A small gallery company shows moving sculptures at football festivals. It needs a kinetic shadow theatre: a lamp, a red crowd, a green pitch and two players. In each play the runner kicks a ball, the keeper dives too early, and the ball ends in the goal to a cheer. The play repeats unattended all day. The gallery puts up its own white screen in front, on which the shadows fall. Children and seated visitors must see it, and visitors can reach the moving parts.

It stands indoors on a dry, level floor. Two people carry it in and one attendant runs it. The crowd's roar exists on a compact cassette and must be played from that. The attendant needs a stop button beside the stage. After a stop or a power cut, nothing may move until someone starts it on purpose.

The company orders two a year and wants to repair them with ordinary workshop tools.

| Need | Target or limit |
|---|---|
| Volume | 2 a year |
| Room, without mains cord and screen | 1150 wide, 1100 deep, 1650 mm high |
| Mass | 35 kg at most |
| Height of the lit crowd and pitch | between 700 and 1250 mm above the floor |
| One whole play | 5 to 8 s |
| Cheer | at least 1.5 s per play, only while the ball is in the goal |
| Duty | 8 h a day for 90 days |
| Mains | 230 V, earthed CEE 7/7 plug, 70 W in normal running |
| Force on a trapped finger | 50 N at most |
| Stop button | 800 to 1200 mm above the floor |
| Stability | stands when tilted by 10° |
| Materials and bought parts | 900 euros per piece |

## Design

**What the play asks of the machine**

Three things must keep step: the runner's leg, the keeper and the ball. The cheer has to follow them. At one play in 6 s, eight hours a day for 90 days makes 10 × 60 × 8 × 90 = 432,000 plays, so no pivot may run on a screw thread in bare wood. The loads are tiny: 10 g on a 328 mm arm is 0.032 N m. The hard load case is a visitor's finger.

**One crank keeps the score**

Three small motors could each move one thing, but they would need position sensing and control, and would drift apart after any knock. One 10 rpm gearmotor with one crank fixes the timing in wood and metal, and costs less.

The crank is two 6 mm plywood discs, 22 mm apart. Its front pin, at 64 mm radius, drives a 164 mm link and a 97 mm rocker whose pivot is 159 mm from the motor shaft. Shortest plus longest is 228 mm, less than the other two at 256 mm, so the crank turns right round and the rocker swings about 87°. The keeper sits on the same shaft as the rocker. He is lowest at crank angle 168°, 15° before boot and ball meet, so he does dive too early.

A second pin, at 50 mm, pulls the runner's foot. Here 50 + 269 mm stands against 245 + 85 mm, which leaves 11 mm before leg and pull wire line up. A larger radius would eat that margin. A peg in the runner's trunk stops the leg about 6° past its kick, so a knock cannot carry it over.

The wire has to start 52 mm further back at the foot than it ends at the crank, so a straight wooden link would slant through the cam switch. A 2 mm spring wire bows round it, by up to about 50 mm, and runs between the discs. The price is some springiness.

**A ball that reaches both boot and goal**

A ball fixed to the rocker keeps one distance from the pivot. To cast its shadow at the boot it must be about 310 mm away; for the farthest corner of the goal, about 275 mm. So it cannot do both. A 25 mm cork ball on 134 mm of thread hangs below the tip of a wire on the rocker, and its path is the tip's arc moved down. By the linkage, its shadow meets the boot at crank angle 183° and lies in the goal from 230° round to 75°, which is 3.4 s.

**A finger in the linkage**

The motor peaks at 2.4 N m. At the 64 mm pin that is 38 N, and by my estimate about four times as much between disc and rocker. A motor fuse alone would let that push last for seconds. So a slip clutch sits between motor and crank.

A spring of 5.6 N/mm, squeezed from 17 to 10.5 mm, presses with about 36.4 N on two cork faces of 16.5 mm mean radius: 2 × 0.35 × 36.4 × 0.0165 = 0.42 N m. Friction from 0.25 to 0.45 gives 0.3 to 0.54 N m. The linkage needs an estimated 0.15 N m, and the motor is rated at 0.8. The spring's cap screws home on the spindle, so there is nothing to adjust. Both pins and the cam are on the slipping side, so a slip does not upset the timing.

The aluminium hub is turned, with flats for the steel pressure plate. The crank turns on it in a brass bush.

**Pivots that can be tightened and still run**

The wooden links turn on brass sleeves 0.6 mm longer than the wood is thick. The nuts clamp the sleeve and the wood stays free. The rocker and the keeper are each driven by a 3 mm steel arm on flats of the 6 mm shaft, with a screw 28 mm out, so neither relies on a nut's friction. The shaft is 42CrMo4, because the rocker hangs well in front of its bearing.

**Light, crowd and pitch**

The lamp is a 20 W, 60° reflector type, 424 mm behind the red film. Its beam there is about 48 + 2 × 424 × tan 30° = 538 mm wide, against 572 mm of film, so the edges are dimmer. Moving the lamp back would widen the beam but dim the picture. A plain red film lies behind a darker one with 82 oval heads cut out; a green film makes the pitch. All are laser-cut polyester. The goal is card.

The runner hangs on two M4 rods from the lath between the films. That lath is let 6 mm into both uprights and glued, so it cannot roll under his weight.

**A stand for two a year**

A welded steel frame would be stiffer, but it needs a welder and is harder to alter or repair in a gallery. Sawn strips of 18 mm plywood and planed pine need a saw, a drilling jig and wood screws, and some of the timber can be reused. Only the deck, discs, link, rocker and similar pieces are routed, besides a notch and two housings in sawn pieces. Figures, films and thin steel plates are laser-cut straight from drawings. Sleeves are turned from bar. Nothing needs a mould or die.

Each mast is held by four M6 bolts. If one mast took a 50 N push at the head tie, each bolt would carry about 50 × 1043 / (4 × 31) = 420 N, or 4 N/mm² on the plywood.

**Sound, stop and wiring**

A 12 V car cassette player suits the recording and shares the lamp's supply. It has auto-reverse, because with a plain one the attendant would have to turn the tape. The roar fills both sides of the tape, and the blank leaders are cut out. A card cam on the crank works a roller microswitch once a turn. A relay board then connects the speaker for 2 s, starting at 275° and ending at 35°.

The motor's current passes a latching stop button and a relay that holds itself, so only the start button sets it going. Mains ends in a closed, earthed 100 W supply. The board's plugs have 2, 3, 4, 5 and 6 poles, so each matches only one socket. No cable crosses a moving joint.

**Building and mending it**

Legs, aprons and stretchers go together first. The deck is fitted with its blocks, posts and supply on the bench, then lowered in. The cassette player, lamp, film frame and masts follow. Then come motor, hub, rear disc and clutch spring, the runner with switch and wire, the front disc, and last keeper, rocker, link and ball. The thread is trimmed until the ball's shadow meets the boot. The rear disc stays clamped when the front one comes off, so the pull wire can be changed without touching the clutch. The lamp pulls out forwards. Screwdrivers, hex keys and spanners undo every screw and nut.

**Check against the brief**

The model still lacks the guard and the floor brackets, both called for below.

- Volume: met; every process suits two a year.
- Room: met without the guard, 1020 × 971 × 1500 mm with the ball, which hangs in front of the stand. The guard adds to the depth, and its outside sizes have to be checked against 1150 × 1100 × 1650 mm.
- Mass: to be weighed on the first one, with guard and floor brackets. Without them it is 25 kg from the main items and 28.6 kg summed piece by piece.
- Crowd and pitch: met, 781 to 1112 mm. On the screen the picture is larger and grows with the distance.
- One play: 6 s at the rated 10 rpm, but not shown at the linkage's light load, where a DC motor runs faster. Above 12 rpm a play is shorter than 5 s. The maker has to give the speed at 0.15 N m before release; if it is too high, the motor needs a lower voltage or another gear ratio.
- Cheer: timing met by calculation at 10 rpm, 2 s within the 3.4 s. Running all day unattended is to be tested: the player reverses the tape by itself, but listen whether the turn still swallows a cheer.
- Duty: to be tested. The motor's brushes and the cork linings must last 720 h.
- Mains: to be tested. Lamp, motor, board and player at full volume take 5.1 A × 12 V = 61.2 W. At 87% efficiency the supply would draw just over 70 W, so it is ordered with at least 88%: 61.2 / 0.88 = 69.5 W.
- Trapped finger: missed by estimate. I estimate 35 N between disc and rocker, but about 60 N at the runner's moving hand. Near the ends of the rocker's swing the linkage multiplies force, and there is no guard. Before release, a clear polycarbonate guard must close off players, ball and linkage wherever a hand can come in. Its panels at the front, sides, top, underside and back, their fixing and the way in for repairs have to be worked out. It may take up 129 mm of depth and, with the floor brackets, 6.4 kg, and its reflections have to be tried.
- Stop button: met, 1073 mm.
- Stability: met by estimate. The centre of mass is about 264 mm behind the front feet and 550 mm up, so it tips at 26°. With all 6.4 kg hung 900 mm up and 282 mm in front of the feet, as far as the guard may reach, these become 164 and 614 mm, and it tips at 15°.
- Cost: not costed. Materials and bought parts, with guard and brackets, have to be priced against the 900 euros before release. One motor, sawn timber, a standard player and no tooling serve it.

Weak spots: a forward push at the top of about 28.6 × 9.81 × 264 / 1481 = 50 N lifts the rear legs, or 35 × 9.81 × 164 / 1481 = 38 N with the heaviest guard, and there is no ballast or floor bracket. Children may pull at it, so before release each leg needs a bracket screwed to the floor, which every hall must allow. Brackets and mast bolts have to be worked out for a grown visitor's pull. The ball may sway about 11 mm on its thread. The reflector lamp is a broad source, so the sharpness of the shadows has to be tried with the screen in front of the guard.

design.py (build123d, millimetres) builds the pieces and their assembly, and ends with product, the parts list, where each made piece names the folder of its shop programs. Its other words: bodies: what moves as one, the first standing still; joins: how the copies of a body hold; joints: a tree, each at 0 in the pose drawn; after: joints that move first; holds_by: the pair that keeps a setting, or hand, or load; loops: pins that close a linkage; followers: pushed along until they touch; springs: their two ends; cables: drawn only; order: each copy with the way it comes from, and how far; show: about six seconds of the product at work; yearly: how many are made in a year; spec: the ratings, loads, sizes and flows of such a product; drives: what moves each axis; tools: tool points with their payload. Part 1 of 3:

FILE: design.py
"""Kinetic football shadow theatre: a lamp throws a kicking runner, a diving keeper and the ball against a red crowd and a green pitch.

One gearmotor turns a crank of two plywood discs through a slip clutch. Its first pin works the runner through a wire, its second
swings the rocker with the keeper and the wire that the ball hangs from, and a card shoe on its rim trips the switch that lets the crowd cheer.
In the shadow play the ball drops in front of the runner and the keeper dives at his feet. The runner lobs it on the bounce,
the keeper gets up too late, and the ball flies over him, under the crossbar and into the goal.
x runs right from the left post's edge, y rearward from the posts' front, z up from the floor.
"""
from collections import defaultdict
from contextlib import contextmanager
from math import acos, atan2, cos, degrees, dist, radians, sin, tan

from build123d import *


# ---------------------------------------------------------------- stock
PLY, BOARD, THIN, VENEER = 18, 12, 6, 3  # plywood thicknesses
LATH, STUD, POST_W = 19, 38, 57  # planed softwood
EASE = 1.5  # eased edges of planed softwood
FILM_T, CARD_T = 0.25, 1
WIRE_D, EYE_R = 2, 4  # spring wire, and the tightest bend of its centre line
CUTTER_R = 3.5  # inside corners of routed pieces

# ---------------------------------------------------------------- stand
RIGHT_X = 660  # outer face of the right legs
LEFT_X, REAR_Y, HEIGHT = -324, 800, 1500  # outer faces of the other legs, top of the masts
DECK_Z, DECK_T = 500, 15
APRON_Z = DECK_Z - DECK_T
APRON_H, LOWER_APRON_H = 95, 55
APRON_NOTCH_X, APRON_NOTCH = 121, (11, 6)  # across the front apron's top edge: wide, deep
REAR_APRON_H, INNER_APRON_H, JOIST_H = 57, 48, 57
STRETCHER_Z, STRETCHER_H = 97, 48
LEG_FACE_W, LEG_SIDE_W, TALL_LEG_H = 51, 70, 695
FOOT_TAPER = 60  # degrees of the cut that points each leg's face board
MAST_Y, MAST_W = 205, 70
LEG_X = RIGHT_X - PLY - LEG_FACE_W  # inner edge of the front right leg
STAND_W, STAND_D = RIGHT_X - LEFT_X, REAR_Y + 2 * PLY
DECK_X, DECK_NOTCH_Y = -46, 72
DECK_D = 620
DECK_WINDOWS = [(232, 130, 140, 100), (465, 168, 190, 96)]  # air for the radio: middle, wide, deep
NOTCH_PLAY = 2

# ---------------------------------------------------------------- stage
BLOCK_W = 89
RAIL_Z, RAIL_H, HEAD_BLOCK_H = 637, 45, 101
RIGHT_POST_X, RIGHT_POST_TOP = 553, 931
SPLICE_TOP, SPLICE_STUD_X = 752, 14  # the joint of the left post
UPPER_POST_Y, SPLICE_Z = 15, 877
TOP_Z, TOP_RAIL_W = 1122, 32
SIDE_BOARD_Z, SIDE_BOARD_END = 622, 600
BRACE_Z, BRACE_Y = 758, 62
CROSS_Y, CROSS_TOP = 358, 600
SHELF_X, SHELF_W, PROP_X, PANEL_X = 300, 63, 585, 556
BRIDGE_X, BRIDGE_W, BRIDGE_Z, SPINE_X = 247, 84, 722, 262
LAMP_POST_X, LAMP_POST_Y, LAMP_POST_W, LAMP_POST_TOP = 257, 550, 63, 985
LAMP_X, LAMP_Z = LAMP_POST_X + LAMP_POST_W / 2, 960
STRAP_X, STRAP_Y = 93, 70
STRAP_BLOCKS = [(105, 62), (321, 62), (570, 88)]
SPARE_D, SPARE_DEPTH = 2.8, 10  # empty pilot holes in the reused timber
RAIL_SPARES, BLOCK_SPARE, HEAD_PLATE_SPARE = [(273, 672), (279, 650)], (70, 516), (603, 764)
STRAP_SPARES = [(125, 124), (153, 123), (179, 131), (605, 122)]

# ---------------------------------------------------------------- films
FILM_Y, UPRIGHT_X = 75, -25
FILM_BACK = FILM_Y + LATH
FILM_LATH_H, DIVIDER_Z, RIGHT_UPRIGHT_Z, FILM_TOP = 24, 881, 860, 1112
HOUSING, HOUSING_PLAY = 6, 0.2  # the divider's ends are let into the uprights
FILM_X, RED_Z, GREEN_Z = -20, 890, 781
RED_OUTLINE = [(0, 11), (353, 11), (355, -6), (467, -6), (553, 10), (553, 176), (572, 176), (572, FILM_TOP - RED_Z), (0, FILM_TOP - RED_Z)]
GREEN_W, GREEN_H = 590, 123
GOAL_X, GOAL_Z, GOAL_H, GOAL_BAR = 316, 845, 160, 16
BIG_HEAD, SMALL_HEAD = (14, 21), (10, 16)  # the ovals of the crowd, scattered freehand
BIG_HEADS = [(81, 140), (91, 80), (101, 61), (107, 99), (111, 151), (117, 175), (124, 135), (128, 68), (141, 87), (151, 140),
             (156, 73), (163, 164), (174, 57), (180, 143), (181, 88), (183, 177), (195, 103), (200, 65), (202, 125), (210, 85),
             (214, 28), (216, 146), (218, 52), (223, 105), (233, 80), (244, 134), (258, 106), (262, 82), (267, 51), (267, 164),
             (270, 125), (278, 97), (297, 79), (301, 121), (312, 99), (323, 77), (323, 120), (324, 42), (339, 137), (367, 157),
             (369, 119), (381, 175), (387, 139), (394, 61), (402, 114), (411, 138), (413, 81), (431, 160), (437, 111), (453, 51),
             (465, 117), (474, 46), (475, 77), (482, 135), (507, 123), (509, 71), (520, 162), (537, 80)]
SMALL_HEADS = [(80, 58), (130, 107), (143, 157), (163, 127), (192, 24), (234, 26), (236, 47), (245, 69), (283, 152), (312, 25),
               (349, 39), (353, 104), (366, 54), (379, 41), (391, 96), (438, 63), (446, 92), (452, 27), (493, 92), (504, 148),
               (530, 50), (532, 101), (544, 40), (544, 109)]

# ---------------------------------------------------------------- linkage: points are (x, z), angles count anticlockwise from +x
SHAFT, PIVOT = (389, 715), (528, 793)
CRANK_R, CRANK_ANGLE = 64, 201
WIRE_CRANK_R, WIRE_CRANK_ANGLE = 50, 139  # a little short, so that a stiff wire keeps the leg off its dead point
LINK_L, LINK_W, ROCKER_L, ROCKER_W, ROCKER_TAIL = 164, 30, 97, 28, 44
HIP, SHOULDER, FOOT_PIN = (179, 883), (206, 936), (118, 824)
LEG_PIN, ARM_PIN = (181, 866), (219, 915)
RUNNER_BOLTS = [(185, 893), (200, 893)]
KNEE_HOLE, KNEE_HOLE_D = (159, 841), 2  # a spare place for the pull wire
HIP_STOP, HIP_STOP_SIDE, PEG_D, PEG_L = 78, 115, 4, 10  # the leg's swing at its stop, short of the wire's dead point; the peg's side of the bolt head
STOP_WASHERS = 2  # under the bolt head, which they bring out to the peg
FLOAT, RUN, EYE_PLAY = 0.6, 0.4, 0.8  # end float of a wooden link on its sleeve; play on the diameter in wood and in a bent eye
LIMB_RUN = 0.2  # play in the drilled pivots of leg and arm: close, so that toe and hand cannot lean back on to trunk and peg

MOTOR_PLATE_X, MOTOR_PLATE_W, MOTOR_PLATE_TOP = 314, 122, 768
HUB_Y, FLANGE_D, FLANGE_T, BOSS_D = -28, 42, 3, 18
BUSH_D, BUSH_L, BUSH_PLAY, BUSH_GLUE, LINING_T = 22, 10, 0.05, 0.1, 1
SPINDLE_D, SPINDLE_FLATS, PLATE_T, PLATE_PLAY, CAP_D, CAP_T = 12, 10, 1.5, 0.3, 18, 2.5
SPRING_WIRE, SPRING_D, SPRING_COILS, SPRING_FREE, SPRING_L = 1.5, 16, 3, 17, 10.5  # 5.6 N/mm
SHAFT_D, SHAFT_FLAT, SHAFT_END_L, SET_SCREW_Z, LEAD_IN = 6, 2.5, 15, 9, 0.5
SHAFT_ROOT_D = 8  # the hub stops on the step from this to the shaft's end
BOSS_END, PLATE_Z = FLANGE_T + 2 * THIN, FLANGE_T + 2 * LINING_T + 2 * THIN  # the flats run down to the boss, which the plate clears with thin plywood and worn linings
HUB_L, HUB_BORE_L = PLATE_Z + PLATE_T + SPRING_L, SHAFT_END_L + 0.5
REAR_DISC_Y, FRONT_DISC_Y = HUB_Y - FLANGE_T - LINING_T - THIN, -66  # back faces
REAR_DISC_D, FRONT_DISC, FRONT_DISC_ANGLE = 158, (172, 150), -28
TRIAL_HOLES, TRIAL_D = [(-22, -58), (55, -50), (-66, 19)], 4  # spare holes from setting the stroke
BLOCK_ANGLE = 45  # the two blocks on the rear disc lie along this line
HUB_BLOCK, SHOE_BLOCK = (-25, 61, -25, 71), (-48, -45, 24)  # from, to along the line (the shoe block from the shoe's rim); from, to across it
SHOE_BOLTS = [(-62, -25), (-62, 10)]
SHOE_R, SHOE_INNER_R, SHOE_DWELL, SHOE_PLIES = 119, 88, (220, 254), 3
SHOE_HEEL, SHOE_TOE = (98, 203), (107, 271)  # radius and angle where its ramps start
COLLAR_D, JOURNAL_D, JOURNAL_L, SPIGOT_L, SLEEVE_THREAD_L = 29, 24.8, 3, 1.2, 10  # the crank sleeve
DRIVE_PIN_D, DRIVE_PIN_L, DRIVE_PIN_PCD, DRIVE_PIN_ANGLES = 4, 30, 17, (0, 130, 230)  # through it into both discs, which fit one way only
PIN_GRIP = 0.02  # their holes in the sleeve are reamed so much under size
PIVOT_D, PIVOT_L, PIVOT_THREADS, PIVOT_FLATS, PIVOT_TAIL = 6, 106, (11, 72), 4.5, 12  # the pivot shaft, flatted at both ends
DRIVE_ARM_T, DRIVE_ARM_W, FLATS_ANGLE, FLATS_PLAY = 3, 14, 45, 0.1  # one arm lies behind the rocker, and one, turned over, behind the keeper
LINK_SLEEVE_D, LIMB_SLEEVE_D, LIMB_FLANGE_D, FOOT_SLEEVE_D, SLEEVE_PLAY = 9, 7, 13, 5.5, 0.2
HEAD_PLATE = [(-31, 12), (-26, -19), (9, -55), (83, -55), (77, 9)]  # about the pivot
WIRE_CLAMPS = [(7, -34), (5, 28)]  # on the rocker
LOOP_WRAP = 225
EYE_BUSH_D, EYE_BUSH_L = 5.5, WIRE_D - 0.2  # it fills the eye, and is short so that the washer bears on the wire
PIVOT_PASS, BALL_WIRE = (9, 4), [(0, 47), (-11, 78), (-11, 98)]  # its corner beside the pivot, and those beyond the upper clamp
# The ball hangs on a thread from the wire's tip. Its shadow bounces on the pitch, meets the boot at crank 183, and lies in the goal from 230 to 75
BALL_D, BALL_BORE, BALL_DROP, THREAD_D = 25, 1.5, 134, 0.3
BALL_REACH, BALL_ANGLE, BALL_OUT, KNOT_ANGLE, TIP_LEAD = 328, 102, 74, 200, 12  # the knot on the rocker, its side of the eye, the straight before the eye
PULL_WIRE = [(112, 5), (178, -7), (205, -24), (221, -48)]  # from the foot pin, bowed over the switch
PULL_WIRE_CRANK = (56, 12, 33)  # on its way forward, as near the line between its eyes as the cam lets it
PULL_WIRE_LEAD, WIRE_BEND_R = 14, 12

# ---------------------------------------------------------------- figures: outlines about each one's pivot
TRUNK_Y, LIMB_Y = 13, 0  # back faces
TRUNK = [(45, 65), (47, 75), (50, 84), (56, 89), (64, 87), (69, 79), (69, 73), (66, 69), (67, 63), (62, 61), (59, 56), (52, 57),
         (49, 60), (48, 53), (49, 45), (59, 32), (68, 21), (83, 22), (94, 25), (97, 33), (103, 38), (105, 34), (102, 29),
         (113, 34), (116, 30), (108, 26), (109, 21), (104, 17), (97, 18), (83, 15), (70, 12), (59, 19), (48, 32), (47, 21),
         (39, 12), (32, -1), (28, -15), (31, -23), (39, -37), (45, -51), (42, -57), (32, -69), (19, -86), (23, -93), (31, -97),
         (31, -103), (14, -99), (6, -88), (8, -82), (16, -71), (22, -58), (29, -50), (19, -37), (7, -28), (-6, -16), (-11, -1),
         (-7, 11), (0, 18), (6, 27), (13, 43), (20, 56), (31, 62), (41, 62)]
LEG = [(-8, 8), (0, 12), (8, 7), (11, -5), (12, -18), (7, -27), (-2, -29), (-10, -42), (-17, -50), (-25, -50), (-43, -50),
       (-57, -50), (-55, -58), (-57, -66), (-66, -65), (-67, -53), (-70, -44), (-65, -41), (-51, -41), (-39, -39), (-27, -43),
       (-26, -30), (-21, -15), (-14, -2)]
ARM = [(-4, 8), (4, 9), (10, 1), (17, -10), (23, -22), (17, -31), (6, -29), (2, -18), (-3, -11), (-14, -13), (-24, -15), (-19, -25),
       (-11, -35), (-6, -39), (-4, -47), (-7, -53), (-11, -50), (-14, -42), (-25, -28), (-36, -12), (-35, -6), (-20, 0)]
COUPLER = [(-8, 2), (-3, 8), (9, 10), (15, 19), (17, 35), (24, 50), (35, 57), (44, 55), (46, 46), (39, 41), (31, 41), (27, 33),
           (25, 17), (17, 2), (8, -4), (1, -9), (-7, -6)]
KEEPER = [(-65, 92), (-56, 94), (-47, 86), (-41, 72), (-39, 61), (-34, 57), (-12, 54), (2, 43), (-2, 38), (6, 26), (14, 6),
          (15, -8), (6, -17), (-12, -20), (-31, -14), (-38, 2), (-44, 20), (-47, 14), (-54, 16), (-60, -8), (-66, -5), (-89, 22),
          (-102, 29), (-110, 39), (-111, 52), (-104, 44), (-103, 51), (-97, 50), (-90, 34), (-67, 8), (-64, 17), (-66, 26),
          (-58, 41), (-51, 50), (-54, 65), (-63, 75), (-68, 85)]
KEEPER_GAP = [(-14, 37), (-6, 33), (0, 24), (5, 11), (0, 13), (-5, 25)]  # between his arm and his side
TAPE, TAPE_T = [(-47, 31), (-25, 44), (-8, 13), (-32, 1)], 0.3

# ---------------------------------------------------------------- bought units
SWITCH_POST_X, SWITCH_POST_Z, SWITCH_AT = 205, 610, (243, 750)
SWITCH_W, SWITCH_PITCH, SWITCH_BASE = 17.5, 25.4, -5.7  # Z-15 pattern basic switch
SWITCH_HOLE_D = 4.2
SETTING_HOLE_D, SETTING_OFFSET = 5.5, 0.6  # the switch swings on its upper screw, to set the roller 2.3 back from the shoe but only 0.3 nearer
SWITCH_HINGE, ROLLER_AT, ROLLER_D, ROLLER_W = (17.8, 13.5), (27, -31), 9, 4
SWITCH_TERMINALS = [(SWITCH_BASE, 20), (-9.5, 0), (SWITCH_BASE, -20)]  # M4 screws: common, normally open, normally closed
CRIMP_T, CRIMP_NECK, CRIMP_TILT, CRIMP_REACH = 0.8, 5.5, 45, 16
GEARBOX, GEARBOX_T, CAN_AT, CAN_D, CAN_L = (-43, 21, -29, 35), 24, (1, 12), 37, 40
GEARBOX_HOLES = [(-35, -21), (13, -21), (-35, 27), (13, 27)]
RADIO_X, RADIO_Y, RADIO = 143, 62, (178, 136, 50)  # ISO 7736 case
RADIO_HOLE, RADIO_HOLE_DEPTH = (72, 25), 9  # y and z of the M5 mounting hole in each side
RADIO_PLUG_X, RADIO_PLUG = 70, (47, 12, 22)  # ISO 10487 plug in its back
SUPPLY_X, SUPPLY_Y, SUPPLY = 6, 225, (130, 130, 48)
SUPPLY_HOLES = [(20, 20), (110, 20), (20, 110), (110, 110)]
SPEAKER_AT, SPEAKER_HOLE_D, SPEAKER_PCD = (120, 520), 92, 116
SUPPLY_VENT_D = 90  # in the deck, under the supply
STOP_AT, STOP_BOX, STOP_HOLES = (45, 1051), (68, 106, 50), [(0, -60), (0, 60)]  # y and z on the outer face of the upper post
MUSHROOM_AT, START_AT, GLAND_AT, GLAND_L = (0, 22), (0, -28), (-30, 25), 12  # on the stop button's box
HOLDER_T, HOLDER_PITCH, LAMP_PINS = 12, 22, 5.3  # GU5.3 holder
PCB, PCB_Y, PCB_Z, PCB_INSET, SPACER_L = (120, 80, 1.6), 506, 600, 5, 6
PCB_HOLES = [(x, y) for x in (PCB_INSET, PCB[0] - PCB_INSET) for y in (20, PCB[1] - PCB_INSET)] + [(67, 18)]  # the fifth backs the sockets
BOARD_FUSES, BOARD_FUSE_PITCH = [(46.75, 36), (46.75, 22)], 22.5
SOCKETS = {"Lamp": (12, 4), "Sound": (32, 6), "Supply": (60, 2), "Control": (74, 5), "Motor": (100, 3)}  # x of pole 1, poles: no two alike
SOCKET_Y, POLE_PITCH, SOCKET_BASE, MATED_H = 7, 3.96, 3.2, 16.5  # JST VH, keyed and latched
LEAD_D, CORD_D, PLUG_D = 2.5, 8, 37
CLIP_BORE, CLIP_T, CLIP_W, CLIP_REACH = {"Cord": CORD_D, "Lead": 2 * LEAD_D}, 1.2, 10, 5
CABLE_HOLES, CABLE_HOLE_Z, CABLE_HOLE_D = (190, 530), 524, 24  # through the cross rail

# ---------------------------------------------------------------- fasteners, by thread size
CLEAR = {3: 3.4, 4: 4.5, 5: 5.5, 6: 6.6}
NUT = {3: (5.5, 2.4), 4: (7, 3.2), 5: (8, 4.7), 6: (10, 5.2)}  # across flats, height
LOCK_NUT_H, HEX_HEAD_H = {3: 4, 4: 5, 6: 7}, {5: 3.5}
WASHER = {3: (3.2, 7, 0.5), 4: (4.3, 9, 0.8), 5: (5.3, 10, 1), 6: (6.4, 12, 1.6)}  # bore, outside, thickness
PAN_HEAD = {2.9: (5.5, 2.4), 3: (5.6, 2.4), 4: (8, 3.1), 5: (9.5, 3.7)}
SINK = {3: 6.7, 4: 9, 5: 11.2, 6: 13.4}  # ISO 10642 heads
FENDER_T, EYE_WASHER = 1.5, (3.2, 10, 1)
STAPLE_SPAN, STAPLE_L, STAPLE_D = 10, 8, 0.8
WOOD_HOLES = {4: (4.3, 2.8), 3.5: (3.8, 2.3), 2.9: (3.2, 1.9)}  # clearance, pilot
LONGEST, LONG, SHORT, SMALL, STUB = (4, 70), (4, 45), (4, 30), (3.5, 25), (3.5, 20)
PAN, CORD_PAN, LEAD_PAN = (2.9, 19), (2.9, 13), (2.9, 9.5)  # pan heads, for bought parts and the board

# Sawn pieces: sizes along x, y and z as they stand.
STOCK = {
    "Tall leg face": (LEG_FACE_W, PLY, TALL_LEG_H),
    "Tall leg side": (PLY, LEG_SIDE_W, TALL_LEG_H),
    "Leg face": (LEG_FACE_W, PLY, APRON_Z),
    "Leg side": (PLY, POST_W, APRON_Z),
    "Front apron": (STAND_W, PLY, APRON_H),
    "Lower apron": (STAND_W, PLY, LOWER_APRON_H),
    "Inner apron": (STAND_W - 2 * (PLY + LEG_FACE_W), PLY, INNER_APRON_H),
    "Rear apron": (STAND_W, PLY, REAR_APRON_H),
    "Side apron": (PLY, STAND_D, APRON_H),
    "Apron cleat": (PLY, PLY + LEG_SIDE_W, LOWER_APRON_H),
    "Stretcher": (STAND_W, PLY, STRETCHER_H),
    "Side stretcher": (PLY, STAND_D, STRETCHER_H),
    "Joist": (STAND_W, LATH, JOIST_H),
    "Mast": (PLY, MAST_W, HEIGHT - APRON_Z + APRON_H),
    "Head tie": (STAND_W - 2 * PLY, LATH, STUD),
    "Side rail": (PLY, CROSS_Y + PLY, 85),
    "Left block": (BLOCK_W, STUD, RAIL_Z - DECK_Z),
    "Left post": (POST_W, STUD, TOP_Z - RAIL_Z),
    "Splice plate": (63, THIN, SPLICE_TOP - DECK_Z),
    "Splice stud": (STUD, STUD, SPLICE_TOP - DECK_Z),
    "Right post": (STUD, POST_W, RIGHT_POST_TOP - DECK_Z),
    "Upper post": (LATH, FILM_Y - UPPER_POST_Y, TOP_Z - RIGHT_POST_TOP),
    "Splice block": (LATH, POST_W, 188),
    "Top rail": (585, TOP_RAIL_W, LATH),
    "Front rail": (RIGHT_POST_X, LATH, RAIL_H),
    "Head block": (STUD, LATH, HEAD_BLOCK_H),
    "Side block": (POST_W, STUD, SIDE_BOARD_Z - DECK_Z),
    "Side board": (POST_W, SIDE_BOARD_END - DECK_NOTCH_Y, BOARD),
    "Side brace": (LATH, SIDE_BOARD_END - BRACE_Y, STUD),
    "Brace post": (LATH, LATH, BRACE_Z + STUD - SIDE_BOARD_Z - BOARD),
    "Left upright": (LATH, LATH, FILM_TOP - SIDE_BOARD_Z - BOARD),
    "Right upright": (LATH, LATH, FILM_TOP - RIGHT_UPRIGHT_Z),
    "Top lath": (RIGHT_POST_X - UPRIGHT_X - LATH, LATH, FILM_LATH_H),
    "Divider": (RIGHT_POST_X - UPRIGHT_X - LATH + 2 * HOUSING, LATH - CARD_T, FILM_LATH_H),
    "Cross rail": (RIGHT_X - NOTCH_PLAY, PLY, CROSS_TOP - DECK_Z),
    "Shelf": (RIGHT_X - NOTCH_PLAY - SHELF_X, SHELF_W, STUD),
    "Shelf prop": (PLY, SHELF_W, CROSS_TOP - STUD - DECK_Z),
    "Board panel": (PLY, 140, 190),
    "Strap block": (STUD, 120, RADIO[2]),
    "Radio strap": (RIGHT_X - PLY - STRAP_X, 108, THIN),
    "Bridge block": (70, STUD, BRIDGE_Z - RAIL_Z),
    "Spine": (LATH, LAMP_POST_Y - STUD, BRIDGE_Z - CROSS_TOP),
    "Bridge": (BRIDGE_W, LAMP_POST_Y, PLY),
    "Lamp post": (LAMP_POST_W, LATH, LAMP_POST_TOP - DECK_Z),
    "Switch post": (52, BOARD, 167),
    "Motor plate": (MOTOR_PLATE_W, THIN, MOTOR_PLATE_TOP - RAIL_Z),
}


# ================================================================ geometry of the linkage
def polar(radius, angle, centre=(0, 0)):
    return centre[0] + radius * cos(radians(angle)), centre[1] + radius * sin(radians(angle))


def bearing(a, b):
    return degrees(atan2(b[1] - a[1], b[0] - a[0]))


def less(a, b):
    return a[0] - b[0], a[1] - b[1]


def knee(a, reach_a, b, reach_b, side):
    """Where two bars from a and b meet: left (1) or right (-1) of the line from a to b."""
    span = dist(a, b)
    return polar(reach_a, bearing(a, b) + side * degrees(acos((reach_a**2 + span**2 - reach_b**2) / (2 * reach_a * span))), a)


CRANK_PIN = polar(CRANK_R, CRANK_ANGLE, SHAFT)
WIRE_PIN = polar(WIRE_CRANK_R, WIRE_CRANK_ANGLE, SHAFT)
ROCKER_PIN = knee(PIVOT, ROCKER_L, CRANK_PIN, LINK_L, 1)
ROCKER_TURN = bearing(ROCKER_PIN, PIVOT) - 90
DISC_GAP = REAR_DISC_Y - THIN - FRONT_DISC_Y
COLLAR_L = DISC_GAP - 2 * FENDER_T - JOURNAL_L
CRANK_SLEEVE_L = SPIGOT_L + DISC_GAP - FENDER_T
DRIVE_PINS = [polar(DRIVE_PIN_PCD / 2, angle) for angle in DRIVE_PIN_ANGLES]
DISC_PINS = [polar(DRIVE_PIN_PCD / 2, WIRE_CRANK_ANGLE + angle, less(WIRE_PIN, SHAFT)) for angle in DRIVE_PIN_ANGLES]
DRIVE_PIN_OUT = (DRIVE_PIN_L - DISC_GAP) / 2
WIRE_Y = FRONT_DISC_Y + FENDER_T + JOURNAL_L / 2
STAND_OFF = WASHER[6][2] + NUT[6][1]  # a washer and a nut
ROCKER_Y = FRONT_DISC_Y + STAND_OFF
KEEPER_Y = FLOAT / 2 + 2 * WASHER[6][2] + VENEER
PIVOT_BODY_L = KEEPER_Y - ROCKER_Y - DRIVE_ARM_T  # between the shoulders that set keeper and rocker in their planes
DRIVE_ARM_L, ROCKER_ARM_ANGLE = dist((0, 0), WIRE_CLAMPS[1]), ROCKER_TURN + bearing((0, 0), WIRE_CLAMPS[1])
KEEPER_ARM_ANGLE = ROCKER_ARM_ANGLE + 2 * FLATS_ANGLE
KEEPER_SCREW = polar(DRIVE_ARM_L, KEEPER_ARM_ANGLE, PIVOT)  # under the tape
BALL_KNOT = polar(BALL_REACH, BALL_ANGLE)
HIP_PEG = polar((NUT[5][0] + PEG_D) / 2 + 0.3, HIP_STOP_SIDE, polar(dist(HIP, LEG_PIN), bearing(HIP, LEG_PIN) + HIP_STOP, HIP))
LIMB_FLANGE_L = TRUNK_Y - THIN - LIMB_Y - FLOAT / 2
FOOT_SLEEVE_L = WIRE_D + FLOAT
FOOT_WIRE_Y = LIMB_Y - THIN - WASHER[3][2] - NUT[3][1] - EYE_WASHER[2] - FOOT_SLEEVE_L / 2


def swings(crank):
    """Degrees that rocker, leg and arm have turned when the crank has turned so far."""
    pin = knee(PIVOT, ROCKER_L, polar(CRANK_R, CRANK_ANGLE + crank, SHAFT), LINK_L, 1)
    foot = knee(HIP, dist(HIP, FOOT_PIN), polar(WIRE_CRANK_R, WIRE_CRANK_ANGLE + crank, SHAFT), dist(FOOT_PIN, WIRE_PIN), -1)
    leg = bearing(HIP, foot) - bearing(HIP, FOOT_PIN)
    leg_pin = polar(dist(HIP, LEG_PIN), bearing(HIP, LEG_PIN) + leg, HIP)
    arm_pin = knee(SHOULDER, dist(SHOULDER, ARM_PIN), leg_pin, dist(LEG_PIN, ARM_PIN), 1)
    return bearing(PIVOT, pin) - bearing(PIVOT, ROCKER_PIN), leg, bearing(SHOULDER, arm_pin) - bearing(SHOULDER, ARM_PIN)


ROCKER_RANGE, HIP_RANGE, SHOULDER_RANGE = [[round(min(a), 1), round(max(a), 1)] for a in zip(*map(swings, range(360)))]

# ================================================================ layout, in the order of assembly
UP, DOWN, FRONT, BACK, LEFT, RIGHT = (0, 0, 1), (0, 0, -1), (0, -1, 0), (0, 1, 0), (-1, 0, 0), (1, 0, 0)
PLACES = {}  # copy: its place
BODIES = defaultdict(list)  # body: its copies
HOLES = defaultdict(set)  # piece: (mouth, direction, diameter, depth, countersink) of its screw holes, in its own coordinates
PRICKS = defaultdict(list)  # film or card: where staples pass
ORDER = []


def piece_of(copy):
    return copy.rpartition("-")[0]


def place(piece, location, body="frame"):
    copy = f"{piece}-{sum(piece_of(c) == piece for c in PLACES) + 1}"
    PLACES[copy] = location
    BODIES[body].append(copy)
    return copy


def step(copies, way, travel):
    ORDER.append({"put": list(copies), "from": list(way), "travel": travel})


def put(piece, location, way, body="frame", travel=120):
    copy = place(piece, location, body)
    step([copy], way, travel)
    return copy


@contextmanager
def on_the_bench(name, way, travel):
    """What is put inside this block is built aside and then brought in as one."""
    start = len(ORDER)
    yield
    ORDER[start:] = [{"group": name, "steps": ORDER[start:]}]
    step(["@" + name], way, travel)


def timber(piece, corner, way, turn=(0, 0, 0), travel=120):
    """A sawn piece with its lowest corner there, turned over or round as given."""
    half = Vector(STOCK[piece]) / 2
    return put(piece, Pos(Vector(corner) + half) * Rot(*turn) * Pos(-half), way, travel=travel)


def facing(point, way):
    return Location(Plane(origin=point, z_dir=way))


def upright(point, y, angle=0):
    """The place of a flat piece that stands parallel to the films with its back at y."""
    return Pos(point[0], y, point[1]) * Rot(90, 0, 0) * Rot(0, 0, angle)


def in_world(location, *point):
    return (location * Pos(*point)).position


def hole(copy, mouth, way, d, depth, sink=0):
    """Notes a hole that is drilled into a copy from the side `way`."""
    back = PLACES[copy].inverse()
    start, end = in_world(back, Vector(mouth)), in_world(back, Vector(mouth) - Vector(way))
    HOLES[piece_of(copy)].add((tuple(round(v, 2) + 0.0 for v in start), tuple(round(v) for v in end - start), d, depth, sink))


def screw(size, through, thickness, into, way, heads, packer=None):
    """Wood screws from the side `way`: clearance and countersink in the first copy, a pilot hole in the second, thin plywood between if given."""
    d, length = size
    clearance, pilot = WOOD_HOLES[d]
    grip, pan = thickness + (THIN if packer else 0), d == PAN[0]
    for head in heads:
        if not pan:
            hole(through, head, way, clearance, thickness, 2 * d)
        if packer:
            hole(packer, Vector(head) - Vector(way) * thickness, way, clearance, THIN)
        hole(into, Vector(head) - Vector(way) * grip, way, pilot, length - grip + 0.5)
    name = "Pan screw" if pan else "Wood screw"
    step([place(f"{name} {d}x{length}", facing(head, way)) for head in heads], way, length + 10)


def unit_screws(length, through, thickness, way, heads, thread=4):
    """Countersunk machine screws through a board, into a bought unit or a nut."""
    for head in heads:
        hole(through, head, way, CLEAR[thread], thickness, SINK[thread])
    step([place(f"Countersunk screw M{thread}x{length}", facing(head, way)) for head in heads], way, length + 10)


def stack(point, y, body, *pieces):
    """Threads washers, nuts and sleeves on to a bolt from the front, the first with its back at y; gives the y of the last one's front."""
    for piece in pieces:
        put(piece, upright(point, y), FRONT, body, travel=110)
        y -= THICKNESS[piece]
    return y


def bolt_from_behind(piece, point, y, body, travel=50):
    return put(piece, facing((point[0], y, point[1]), BACK), BACK, body, travel)


def staples(sheets, y, way, points):
    """Staples through film or card, which is pricked for their legs."""
    for sheet in sheets:
        for x, z in points:
            for side in (-1, 1):
                prick = in_world(PLACES[sheet].inverse(), x + side * STAPLE_SPAN / 2, y, z)
                PRICKS[piece_of(sheet)].append((prick.X, prick.Y))
    step([place("Staple", Location(Plane(origin=(x, y, z), x_dir=RIGHT, z_dir=way))) for x, z in points], way, 20)


def clip(kind, on, point, way, tab):
    """A P-clip screwed to the face `way` of a copy, its tab toward `tab`. Gives the place of its bore, whose axis is Y."""
    seat, radius = Location(Plane(origin=point, x_dir=tab, z_dir=way)), CLIP_BORE[kind] / 2 + CLIP_T
    copy = put(f"{kind} clip", seat, way, travel=30)
    screw(CORD_PAN if kind == "Cord" else LEAD_PAN, copy, 2 * CLIP_T, on, way, [in_world(seat, radius + CLIP_REACH, 0, 2 * CLIP_T)])
    return seat * Pos(0, 0, radius)


THICKNESS = {
    **{f"Washer M{d}": size[2] for d, size in WASHER.items()}, **{f"Nut M{d}": size[1] for d, size in NUT.items()},
    **{f"Lock nut M{d}": h for d, h in LOCK_NUT_H.items()}, "Link washer": FENDER_T, "Rocker washer": FENDER_T, "Crank washer": FENDER_T,
    "Link sleeve": THIN + FLOAT, "Pivot sleeve": PLY + FLOAT, "Limb sleeve": LIMB_FLANGE_L + THIN + FLOAT,
    "Coupler sleeve": VENEER + FLOAT, "Foot sleeve": FOOT_SLEEVE_L, "Eye bush": EYE_BUSH_L, "Eye washer": EYE_WASHER[2],
    "Pressure plate": PLATE_T, "Clutch spring": SPRING_L, "Spring cap": CAP_T,
}
ROUND, OVER = (0, 0, 180), (0, 180, 0)
HALF = PLY / 2

# ---- the stand: four legs of two boards each, tied by aprons and stretchers
SIDES = [(RIGHT_X - PLY, LEG_X, RIGHT_X, RIGHT), (LEFT_X, LEFT_X + PLY, LEFT_X, LEFT)]  # side board, face board, outer face, way
APRON_SCREW_Z, FACE_SCREW_INSET = [APRON_Z - APRON_H / 2 + offset for offset in (-25, 25)], 53
LEGS = {}
for side_x, face_x, outer_x, way in SIDES:
    for side_y, face_y, end in ((0, 0, FRONT), (REAR_Y - POST_W, REAR_Y - PLY, BACK)):
        kind = "Tall leg" if (way, end) == (RIGHT, FRONT) else "Leg"
        with on_the_bench(f"leg {len(LEGS) + 1}", UP, 750):
            face = timber(f"{kind} face", (face_x, face_y, 0), UP, ROUND if way == LEFT else (0, 0, 0))
            side = timber(f"{kind} side", (side_x, side_y, 0), way, ROUND if end == BACK else (0, 0, 0))
            screw(LONG, side, PLY, face, way, [(outer_x, face_y + HALF, z) for z in (200, 300, STOCK[f"{kind} face"][2] - 38)])
        LEGS[way, end] = face, side

for end, y, apron_name, top, low, high in ((FRONT, -PLY, "Lower apron", APRON_Z - APRON_H, 348, 378), (BACK, REAR_Y, "Rear apron", APRON_Z, 440, 472)):
    head_y = y if end == FRONT else y + PLY
    apron = timber(apron_name, (LEFT_X, y, top - STOCK[apron_name][2]), end)
    stretcher = timber("Stretcher", (LEFT_X, y, STRETCHER_Z), end, ROUND if end == BACK else (0, 0, 0))
    for side_x, face_x, outer_x, way in SIDES:
        face, side = LEGS[way, end]
        screw(SHORT, apron, PLY, face, end, [(outer_x - way[0] * FACE_SCREW_INSET, head_y, low)])
        screw(LONG, apron, PLY, side, end, [(side_x + HALF, head_y, z) for z in (low, high)])
        screw(LONG, stretcher, PLY, side, end, [(side_x + HALF, head_y, STRETCHER_Z + STRETCHER_H / 2)])
front_apron = timber("Front apron", (LEFT_X, -PLY, APRON_Z - APRON_H), FRONT)
for side_x, face_x, outer_x, way in SIDES:
    screw(SHORT, LEGS[way, FRONT][0], PLY, front_apron, BACK, [(outer_x - way[0] * FACE_SCREW_INSET, PLY, z) for z in APRON_SCREW_Z])
inner_apron = timber("Inner apron", (LEFT_X + PLY + LEG_FACE_W, 0, APRON_Z - INNER_APRON_H), BACK)
screw(SHORT, inner_apron, PLY, front_apron, BACK, [(x, PLY, APRON_Z - INNER_APRON_H / 2) for x in range(-200, 540, 184)])

LEG_SCREW_Y = {FRONT: (42, 22), BACK: (REAR_Y - 42, REAR_Y - 22)}
SIDE_APRONS = {}
for side_x, face_x, outer_x, way in SIDES:
    x, head_x, turn = min(outer_x, outer_x + way[0] * PLY), outer_x + way[0] * PLY, OVER if way == LEFT else (0, 0, 0)
    SIDE_APRONS[way] = timber("Side apron", (x, -PLY, APRON_Z - APRON_H), way, turn)
    stretcher = timber("Side stretcher", (x, -PLY, STRETCHER_Z), way, turn)
    for end, rows in LEG_SCREW_Y.items():
        screw(SHORT, SIDE_APRONS[way], PLY, LEGS[way, end][1], way, [(head_x, y, z) for y in rows for z in APRON_SCREW_Z])
        screw(SHORT, stretcher, PLY, LEGS[way, end][1], way, [(head_x, rows[0], STRETCHER_Z + STRETCHER_H / 2)])
cleat = timber("Apron cleat", (RIGHT_X, -PLY, APRON_Z - APRON_H - LOWER_APRON_H), RIGHT)
screw(SHORT, cleat, PLY, LEGS[RIGHT, FRONT][1], RIGHT, [(RIGHT_X + PLY, LEG_SCREW_Y[FRONT][0], APRON_Z - APRON_H - drop) for drop in (15, LOWER_APRON_H - 15)])
joist = timber("Joist", (LEFT_X, DECK_D - LATH, APRON_Z - JOIST_H), UP)
for side_x, face_x, outer_x, way in SIDES:
    screw(LONG, SIDE_APRONS[way], PLY, joist, way, [(outer_x + way[0] * PLY, DECK_D - LATH / 2, APRON_Z - APRON_H / 2 + rise) for rise in (0, 30)])

# ---- the deck, with all that is screwed to it from below
REAR_BLOCK_Y = SIDE_BOARD_END - STUD
with on_the_bench("deck", UP, 260):
    deck = put("Deck", Pos(0, 0, APRON_Z), UP)

    def stand_on_deck(piece, corner, points):
        copy = timber(piece, (*corner, DECK_Z), UP)
        screw(LONG, deck, DECK_T, copy, DOWN, [(corner[0] + x, corner[1] + y, APRON_Z) for x, y in points])
        return copy

    left_block = stand_on_deck("Left block", (0, 0), [(20, STUD / 2), (BLOCK_W - 20, STUD / 2)])
    splice = timber("Splice plate", (0, STUD, DECK_Z), UP)
    splice_stud = stand_on_deck("Splice stud", (SPLICE_STUD_X, STUD + THIN), [(11, 11), (STUD - 11, STUD - 11)])
    SPLICE_SCREW = SPLICE_STUD_X + STUD / 2, 2 * STUD + THIN
    screw(LONGEST, splice_stud, STUD, left_block, BACK, [(*SPLICE_SCREW, z) for z in (DECK_Z + 55, RAIL_Z - 30)], packer=splice)
    right_post = stand_on_deck("Right post", (RIGHT_POST_X, 0), [(STUD / 2, 16), (STUD / 2, POST_W - 16)])
    side_blocks = [stand_on_deck("Side block", (DECK_X, y), [(16, STUD / 2), (POST_W - 16, STUD / 2)]) for y in (DECK_NOTCH_Y, REAR_BLOCK_Y)]
    strap_blocks = [stand_on_deck("Strap block", corner, [(STUD / 2, 48), (STUD / 2, 98)]) for corner in STRAP_BLOCKS]
    cross_rail = stand_on_deck("Cross rail", (0, CROSS_Y), [(x, HALF) for x in (40, 320, 602)])
    prop = stand_on_deck("Shelf prop", (PROP_X, CROSS_Y - SHELF_W), [(HALF, 16), (HALF, SHELF_W - 16)])
    shelf = timber("Shelf", (SHELF_X, CROSS_Y - SHELF_W, CROSS_TOP - STUD), UP)
    screw(LONG, cross_rail, PLY, shelf, BACK, [(x, CROSS_Y + PLY, CROSS_TOP - STUD / 2) for x in (345, 480, 597)])
    panel = stand_on_deck("Board panel", (PANEL_X, CROSS_Y + PLY), [(HALF, 30), (HALF, 110)])
    lamp_post = stand_on_deck("Lamp post", (LAMP_POST_X, LAMP_POST_Y), [(16, LATH / 2), (LAMP_POST_W - 16, LATH / 2)])
    put("Power supply", Pos(SUPPLY_X, SUPPLY_Y, DECK_Z), UP)
    unit_screws(20, deck, DECK_T, DOWN, [(SUPPLY_X + x, SUPPLY_Y + y, APRON_Z) for x, y in SUPPLY_HOLES])
screw(LONG, deck, DECK_T, inner_apron, UP, [(170, HALF + 1, DECK_Z)])
screw(LONG, deck, DECK_T, joist, UP, [(x, DECK_D - LATH / 2, DECK_Z) for x in (50, 220, 500)])
screw(LONGEST, right_post, STUD, LEGS[RIGHT, FRONT][0], LEFT, [(RIGHT_POST_X, LATH / 2, z) for z in (DECK_Z + 40, TALL_LEG_H - 18)])
hole(left_block, (BLOCK_SPARE[0], 0, BLOCK_SPARE[1]), FRONT, SPARE_D, SPARE_DEPTH)

# ---- electrics on the deck
for x in CABLE_HOLES:
    hole(cross_rail, (x, CROSS_Y, CABLE_HOLE_Z), FRONT, CABLE_HOLE_D, PLY)
PCB_PLACE = Location(Plane(origin=(PANEL_X - SPACER_L, PCB_Y, PCB_Z), x_dir=FRONT, z_dir=LEFT))
step([place("Board spacer", PCB_PLACE * Pos(x, y, -SPACER_L)) for x, y in PCB_HOLES], LEFT, 40)
SOCKET_PLACES = {name: PCB_PLACE * Pos(x, SOCKET_Y, PCB[2]) for name, (x, poles) in SOCKETS.items()}
with on_the_bench("board", LEFT, 60):
    board = put("Relay board", PCB_PLACE, LEFT, travel=60)
    for name, at in SOCKET_PLACES.items():
        step([place(f"{name} socket", at), place(f"{name} plug", at)], LEFT, 40)
screw(PAN, board, SPACER_L + PCB[2], panel, LEFT, [in_world(PCB_PLACE, x, y, PCB[2]) for x, y in PCB_HOLES])
LUG_T = 6  # mounting lugs of speaker and stop button
speaker = put("Speaker", Pos(*SPEAKER_AT, DECK_Z), UP)
screw(PAN, speaker, LUG_T, deck, UP, [(*polar(SPEAKER_PCD / 2, 45 + 90 * k, SPEAKER_AT), DECK_Z + LUG_T) for k in range(4)])
RADIO_PLACE, FASCIA_T = Pos(RADIO_X, RADIO_Y, DECK_Z), 7
KNOBS, TONE_KNOBS = [(22, 25), (156, 25)], [(46, 13), (61, 13)]
step([place("Radio case", RADIO_PLACE), place("Radio plug", RADIO_PLACE * Pos(RADIO_PLUG_X, RADIO[1], 14)), place("Radio front", RADIO_PLACE * Rot(90, 0, 0)),
      *[place("Radio knob", RADIO_PLACE * upright(at, -FASCIA_T)) for at in KNOBS],
      *[place("Tone knob", RADIO_PLACE * upright(at, -FASCIA_T)) for at in TONE_KNOBS]], UP, 120)
for block, x, way in ((strap_blocks[0], RADIO_X - STUD, LEFT), (strap_blocks[1], RADIO_X + RADIO[0] + STUD, RIGHT)):
    unit_screws(45, block, STUD, way, [(x, RADIO_Y + RADIO_HOLE[0], DECK_Z + RADIO_HOLE[1])], thread=5)
STRAP_TOP = DECK_Z + RADIO[2] + THIN
strap = timber("Radio strap", (STRAP_X, STRAP_Y, STRAP_TOP - THIN), UP)
for block, (x, y) in zip(strap_blocks, STRAP_BLOCKS):
    screw(SMALL, strap, THIN, block, UP, [(x + STUD / 2, y + 27, STRAP_TOP)])
for x, y in STRAP_SPARES:
    hole(strap, (x, y, STRAP_TOP), UP, SPARE_D, THIN)
FUSE_L, FUSE_FLAT, SPLICE_L, TAG_L = 62, 5.5, 34, 18
FUSE_PLACE = Pos(201, 243, DECK_Z + FUSE_FLAT) * Rot(0, 0, 18) * Rot(0, 90, 0)
SPLICE_PLACES = [Pos(x, y, DECK_Z + 3.5) * Rot(0, 0, angle) * Rot(0, 90, 0) for x, y, angle in ((172, 338, -35), (160, 306, -50), (192, 296, -55))]
TAG_PLACES = [Pos(at) * Rot(0, 0, angle) * Rot(lean, 0, 0) for at, angle, lean in (((206, 270, 524), 35, 100), ((152, 312, 522), 5, 90), ((150, 343, 528), -25, 0))]
step([place("Fuse holder", FUSE_PLACE), *[place("Crimp splice", at) for at in SPLICE_PLACES], *[place("Cable tag", at) for at in TAG_PLACES]], UP, 120)
PLUG_PLACE = Pos(-215, -75, PLUG_D / 2) * Rot(0, 0, 170) * Rot(0, 90, 0)
put("Mains plug", PLUG_PLACE, UP)

CORD_CLIP = clip("Cord", deck, (-28, 410, DECK_Z), UP, RIGHT)

# ---- posts and rails
left_post = timber("Left post", (0, 0, RAIL_Z), UP)
screw(LONGEST, splice_stud, STUD, left_post, BACK, [(*SPLICE_SCREW, z) for z in (RAIL_Z + 36, SPLICE_TOP - 28)], packer=splice)
front_rail = timber("Front rail", (0, -LATH, RAIL_Z), FRONT)
screw(LONG, front_rail, LATH, left_post, FRONT, [(17, -LATH, 670), (37, -LATH, 656)])
for x, z in RAIL_SPARES:
    hole(front_rail, (x, -LATH, z), FRONT, SPARE_D, SPARE_DEPTH)
head_block = timber("Head block", (RIGHT_POST_X, -LATH, RAIL_Z), FRONT)
screw(LONG, head_block, LATH, right_post, FRONT, [(RIGHT_POST_X + 12, -LATH, RAIL_Z + z) for z in (64, 84)])
screw(LONGEST, head_block, STUD, front_rail, RIGHT, [(RIGHT_POST_X + STUD, -LATH / 2, RAIL_Z + z) for z in (12, RAIL_H - 12)])
splice_block = timber("Splice block", (RIGHT_POST_X - LATH, FILM_Y - POST_W, SPLICE_Z), LEFT)
screw(LONG, splice_block, LATH, right_post, LEFT, [(RIGHT_POST_X - LATH, 31, 908), (RIGHT_POST_X - LATH, 46, 892)])
upper_post = timber("Upper post", (RIGHT_POST_X, UPPER_POST_Y, RIGHT_POST_TOP), RIGHT)
screw(SHORT, upper_post, LATH, splice_block, RIGHT, [(RIGHT_POST_X + LATH, 35, z) for z in (970, 1035)])

# ---- bridge and lamp
bridge_block = timber("Bridge block", (BRIDGE_X, 0, RAIL_Z), UP)
screw(LONG, front_rail, LATH, bridge_block, FRONT, [(BRIDGE_X + 10, -LATH, 660)])
spine = timber("Spine", (SPINE_X, STUD, CROSS_TOP), UP, travel=450)
screw(LONG, lamp_post, LATH, spine, BACK, [(SPINE_X + LATH / 2, LAMP_POST_Y + LATH, z) for z in (CROSS_TOP + 25, BRIDGE_Z - 25)])
bridge = timber("Bridge", (BRIDGE_X, 0, BRIDGE_Z), UP, travel=450)
screw(LONG, bridge, PLY, bridge_block, UP, [(292, 22, BRIDGE_Z + PLY)])
screw(LONG, bridge, PLY, spine, UP, [(SPINE_X + LATH / 2, y, BRIDGE_Z + PLY) for y in (200, 450)])
holder = put("Lamp holder", upright((LAMP_X, LAMP_Z), LAMP_POST_Y), FRONT)
screw(PAN, holder, LUG_T, lamp_post, FRONT, [(LAMP_X + side * HOLDER_PITCH / 2, LAMP_POST_Y - LUG_T, LAMP_Z) for side in (-1, 1)])
hole(lamp_post, (LAMP_X, LAMP_POST_Y, LAMP_Z), FRONT, 10, LATH)  # for the lamp's leads
step([place(piece, upright((LAMP_X, LAMP_Z), LAMP_POST_Y - HOLDER_T)) for piece in ("Lamp", "Lamp glass")], FRONT, 120)
LAMP_CLIPS = [clip("Lead", lamp_post, (LAMP_X, LAMP_POST_Y + LATH, z), BACK, RIGHT) for z in (890, 570)]
SPINE_CLIP = clip("Lead", spine, (SPINE_X, 290, 630), LEFT, UP)

# ---- the film frame, on its side board
UPRIGHT_MID, FILM_MID, SIDE_BOARD_TOP = UPRIGHT_X + LATH / 2, FILM_Y + LATH / 2, SIDE_BOARD_Z + BOARD
BRACE_POST_Y = SIDE_BOARD_END + DECK_NOTCH_Y - FILM_BACK
DIVIDER_MID, TOP_LATH_MID = DIVIDER_Z + FILM_LATH_H / 2, FILM_TOP - FILM_LATH_H / 2
TRENCHES = {  # cut right across a sawn piece: the middle of the mouth, the face it lies in, the grain, wide, deep
    "Left upright": ((LATH, LATH / 2, DIVIDER_MID - SIDE_BOARD_TOP), RIGHT, UP, FILM_LATH_H + HOUSING_PLAY, HOUSING),
    "Right upright": ((0, LATH / 2, DIVIDER_MID - RIGHT_UPRIGHT_Z), LEFT, UP, FILM_LATH_H + HOUSING_PLAY, HOUSING),
    "Front apron": ((APRON_NOTCH_X - LEFT_X, HALF, APRON_H), UP, RIGHT, *APRON_NOTCH),
}
with on_the_bench("film frame", UP, 560):
    side_board = timber("Side board", (DECK_X, DECK_NOTCH_Y, SIDE_BOARD_Z), UP)
    left_upright = timber("Left upright", (UPRIGHT_X, FILM_Y, SIDE_BOARD_TOP), UP)
    screw(LONG, side_board, BOARD, left_upright, DOWN, [(UPRIGHT_MID, FILM_MID, SIDE_BOARD_Z)])
    brace_post = timber("Brace post", (UPRIGHT_X, BRACE_POST_Y, SIDE_BOARD_TOP), UP)
    screw(LONG, side_board, BOARD, brace_post, DOWN, [(UPRIGHT_MID, BRACE_POST_Y + LATH / 2, SIDE_BOARD_Z)])
    top_lath = timber("Top lath", (UPRIGHT_X + LATH, FILM_Y, FILM_TOP - FILM_LATH_H), RIGHT)
    divider = timber("Divider", (UPRIGHT_X + LATH - HOUSING, FILM_Y + CARD_T, DIVIDER_Z), RIGHT)
    right_upright = timber("Right upright", (RIGHT_POST_X, FILM_Y, RIGHT_UPRIGHT_Z), RIGHT)
    for lath, z, wood in ((top_lath, TOP_LATH_MID, LATH), (divider, DIVIDER_MID, LATH - HOUSING)):
        screw(LONG, left_upright, wood, lath, LEFT, [(UPRIGHT_X, FILM_MID, z)])
        screw(LONG, right_upright, wood, lath, RIGHT, [(RIGHT_POST_X + LATH, FILM_MID, z)])
    goal = put("Goal", upright((GOAL_X, GOAL_Z), FILM_Y + CARD_T), FRONT)
    staples([goal], FILM_Y, FRONT, [(GOAL_X + GOAL_BAR / 2, DIVIDER_MID + offset) for offset in (-5, 3)])
    red_film = put("Red film", upright((FILM_X, RED_Z), FILM_Y), FRONT)
    crowd_film = put("Crowd film", upright((FILM_X, RED_Z), FILM_Y - FILM_T), FRONT)
    STAPLE_ROW = range(20, 520, 120)
    staples([red_film, crowd_film], FILM_Y - 2 * FILM_T, FRONT, [(x, TOP_LATH_MID + 6) for x in STAPLE_ROW] + [(UPRIGHT_MID + 3, z) for z in (930, 1020)])
    green_film = put("Green film", upright((FILM_X, GREEN_Z), FILM_BACK + FILM_T), BACK)
    staples([green_film], FILM_BACK + FILM_T, BACK, [(x + 20, DIVIDER_MID) for x in STAPLE_ROW])
for block, y in zip(side_blocks, (DECK_NOTCH_Y, REAR_BLOCK_Y)):
    screw(LONG, side_board, BOARD, block, UP, [(DECK_X + 10, y + STUD / 2, SIDE_BOARD_TOP)])
screw(LONG, right_upright, LATH, upper_post, BACK, [(RIGHT_POST_X + LATH / 2, FILM_BACK, z) for z in (1000, 1070)])
brace = timber("Side brace", (UPRIGHT_X - LATH, BRACE_Y, BRACE_Z), LEFT)
for post, y in ((left_upright, FILM_MID), (brace_post, BRACE_POST_Y + LATH / 2)):
    screw(SHORT, brace, LATH, post, LEFT, [(UPRIGHT_X - LATH, y, BRACE_Z + STUD / 2)])
top_rail = timber("Top rail", (0, 0, TOP_Z), UP)
screw(LONG, top_rail, LATH, left_post, UP, [(20, 14, TOP_Z + LATH)])
screw(LONG, top_rail, LATH, upper_post, UP, [(RIGHT_POST_X + LATH / 2, (UPPER_POST_Y + TOP_RAIL_W) / 2, TOP_Z + LATH)])

# ---- masts, bolted through the side aprons
MAST_MID, MASTS = MAST_Y + MAST_W / 2, {}
for side_x, face_x, outer_x, way in SIDES:
    MASTS[way] = timber("Mast", (side_x, MAST_Y, APRON_Z - APRON_H), UP, ROUND if way == LEFT else (0, 0, 0), travel=800)
    heads, inward = [Vector(outer_x + way[0] * PLY, MAST_MID + offset, z) for offset in (-18, 18) for z in APRON_SCREW_Z], -Vector(way)
    unit_screws(45, SIDE_APRONS[way], PLY, way, heads, thread=6)
    for head in heads:
        hole(MASTS[way], head + inward * PLY, way, CLEAR[6], PLY)
    for piece, depth in (("Washer M6", 2 * PLY), ("Nut M6", 2 * PLY + WASHER[6][2])):
        step([place(piece, facing(head + inward * depth, inward)) for head in heads], inward, 30)
head_tie = timber("Head tie", (LEFT_X + PLY, MAST_MID - LATH / 2, HEIGHT - STUD), UP)
for side_x, face_x, outer_x, way in SIDES:
    screw(LONG, MASTS[way], PLY, head_tie, way, [(outer_x, MAST_MID, HEIGHT - STUD / 2 + offset) for offset in (-8, 8)])
side_rail = timber("Side rail", (RIGHT_X, 0, TALL_LEG_H - STOCK["Side rail"][2]), RIGHT)
for post, y in ((LEGS[RIGHT, FRONT][1], LEG_SCREW_Y[FRONT][0]), (MASTS[RIGHT], MAST_MID)):
    screw(SHORT, side_rail, PLY, post, RIGHT, [(RIGHT_X + PLY, y, TALL_LEG_H - drop) for drop in (22, 63)])

# ---- stop and start buttons, beside the stage and within reach from the crank
STOP_PLACE = Location(Plane(origin=(RIGHT_POST_X + LATH, *STOP_AT), x_dir=BACK, z_dir=RIGHT))
stop_button = place("Stop button", STOP_PLACE)
step([stop_button, place("Start button", STOP_PLACE * Pos(*START_AT, STOP_BOX[2]))], RIGHT, 60)
screw(PAN, stop_button, LUG_T, upper_post, RIGHT, [in_world(STOP_PLACE, x, y, LUG_T) for x, y in STOP_HOLES])
MAST_CLIPS = [clip("Cord", MASTS[RIGHT], (RIGHT_X - PLY, MAST_MID + 15, z), LEFT, FRONT) for z in (930, 790)]

# ---- the drive: gearmotor, slip clutch and the rear disc
MOTOR_PLACE, PLATE_FRONT = upright(SHAFT, -LATH), -LATH - THIN
with on_the_bench("drive", FRONT, 150):
    motor_plate = timber("Motor plate", (MOTOR_PLATE_X, PLATE_FRONT, RAIL_Z), UP)
    step([place("Gearbox", MOTOR_PLACE), place("Motor", MOTOR_PLACE), place("Output shaft", MOTOR_PLACE, "hub")], BACK, 60)
    unit_screws(16, motor_plate, THIN, FRONT, [in_world(MOTOR_PLACE, x, y, THIN) for x, y in GEARBOX_HOLES])
hole(motor_plate, (SHAFT[0], PLATE_FRONT, SHAFT[1]), FRONT, 12.2, THIN)  # centres the output bush
screw(STUB, motor_plate, THIN, front_rail, FRONT, [(MOTOR_PLATE_X + x, PLATE_FRONT, RAIL_Z + z) for x, z in ((22, 32), (61, 13), (106, 32))])
put("Hub", upright(SHAFT, HUB_Y), FRONT, "hub")
put("Set screw M4x6", facing((SHAFT[0] + SHAFT_FLAT + 6, HUB_Y - SET_SCREW_Z, SHAFT[1]), RIGHT), RIGHT, "hub", 30)
with on_the_bench("rear disc", FRONT, 120):
    put("Rear disc", upright(SHAFT, REAR_DISC_Y), FRONT, "crank")
    put("Hub block", upright(SHAFT, REAR_DISC_Y + THIN), BACK, "crank")
    put("Clutch bush", upright(SHAFT, REAR_DISC_Y + BUSH_L / 2), FRONT, "crank")
    put("Clutch lining", upright(SHAFT, HUB_Y - FLANGE_T), BACK, "crank")
    put("Clutch lining", upright(SHAFT, REAR_DISC_Y - THIN), FRONT, "crank")
    put("Shoe block", upright(SHAFT, REAR_DISC_Y + THIN), BACK, "crank")
    SHOE_BOLT_POINTS = [polar(dist((0, 0), at), bearing((0, 0), at) + BLOCK_ANGLE) for at in SHOE_BOLTS]
    for x, z in SHOE_BOLT_POINTS:
        bolt_from_behind("Countersunk screw M4x20", (SHAFT[0] + x, SHAFT[1] + z), REAR_DISC_Y + THIN, "crank")
        stack((SHAFT[0] + x, SHAFT[1] + z), REAR_DISC_Y - THIN, "crank", "Washer M4", "Lock nut M4")
    for ply in range(SHOE_PLIES):
        put("Cam shoe", upright(SHAFT, REAR_DISC_Y - ply * THIN), FRONT, "crank")
    stack(WIRE_PIN, REAR_DISC_Y - THIN, "crank", "Crank washer")
    with on_the_bench("crank sleeve", FRONT, 60):
        put("Crank sleeve", upright(WIRE_PIN, FRONT_DISC_Y + CRANK_SLEEVE_L, WIRE_CRANK_ANGLE), FRONT, "crank")
        step([place("Dowel pin 4x30", upright(SHAFT, REAR_DISC_Y - THIN + DRIVE_PIN_OUT) * Pos(at), "crank") for at in DISC_PINS], FRONT, 40)
    bolt_from_behind("Countersunk screw M6x45", WIRE_PIN, REAR_DISC_Y + THIN, "crank", 60)
CAP_FRONT = stack(SHAFT, HUB_Y - PLATE_Z, "hub", "Pressure plate", "Clutch spring", "Spring cap")
put("Countersunk screw M3x12", upright(SHAFT, CAP_FRONT), FRONT, "hub", 30)

# ---- the runner, bolted together and hung on the divider
LIMB_FRONT = LIMB_Y - THIN
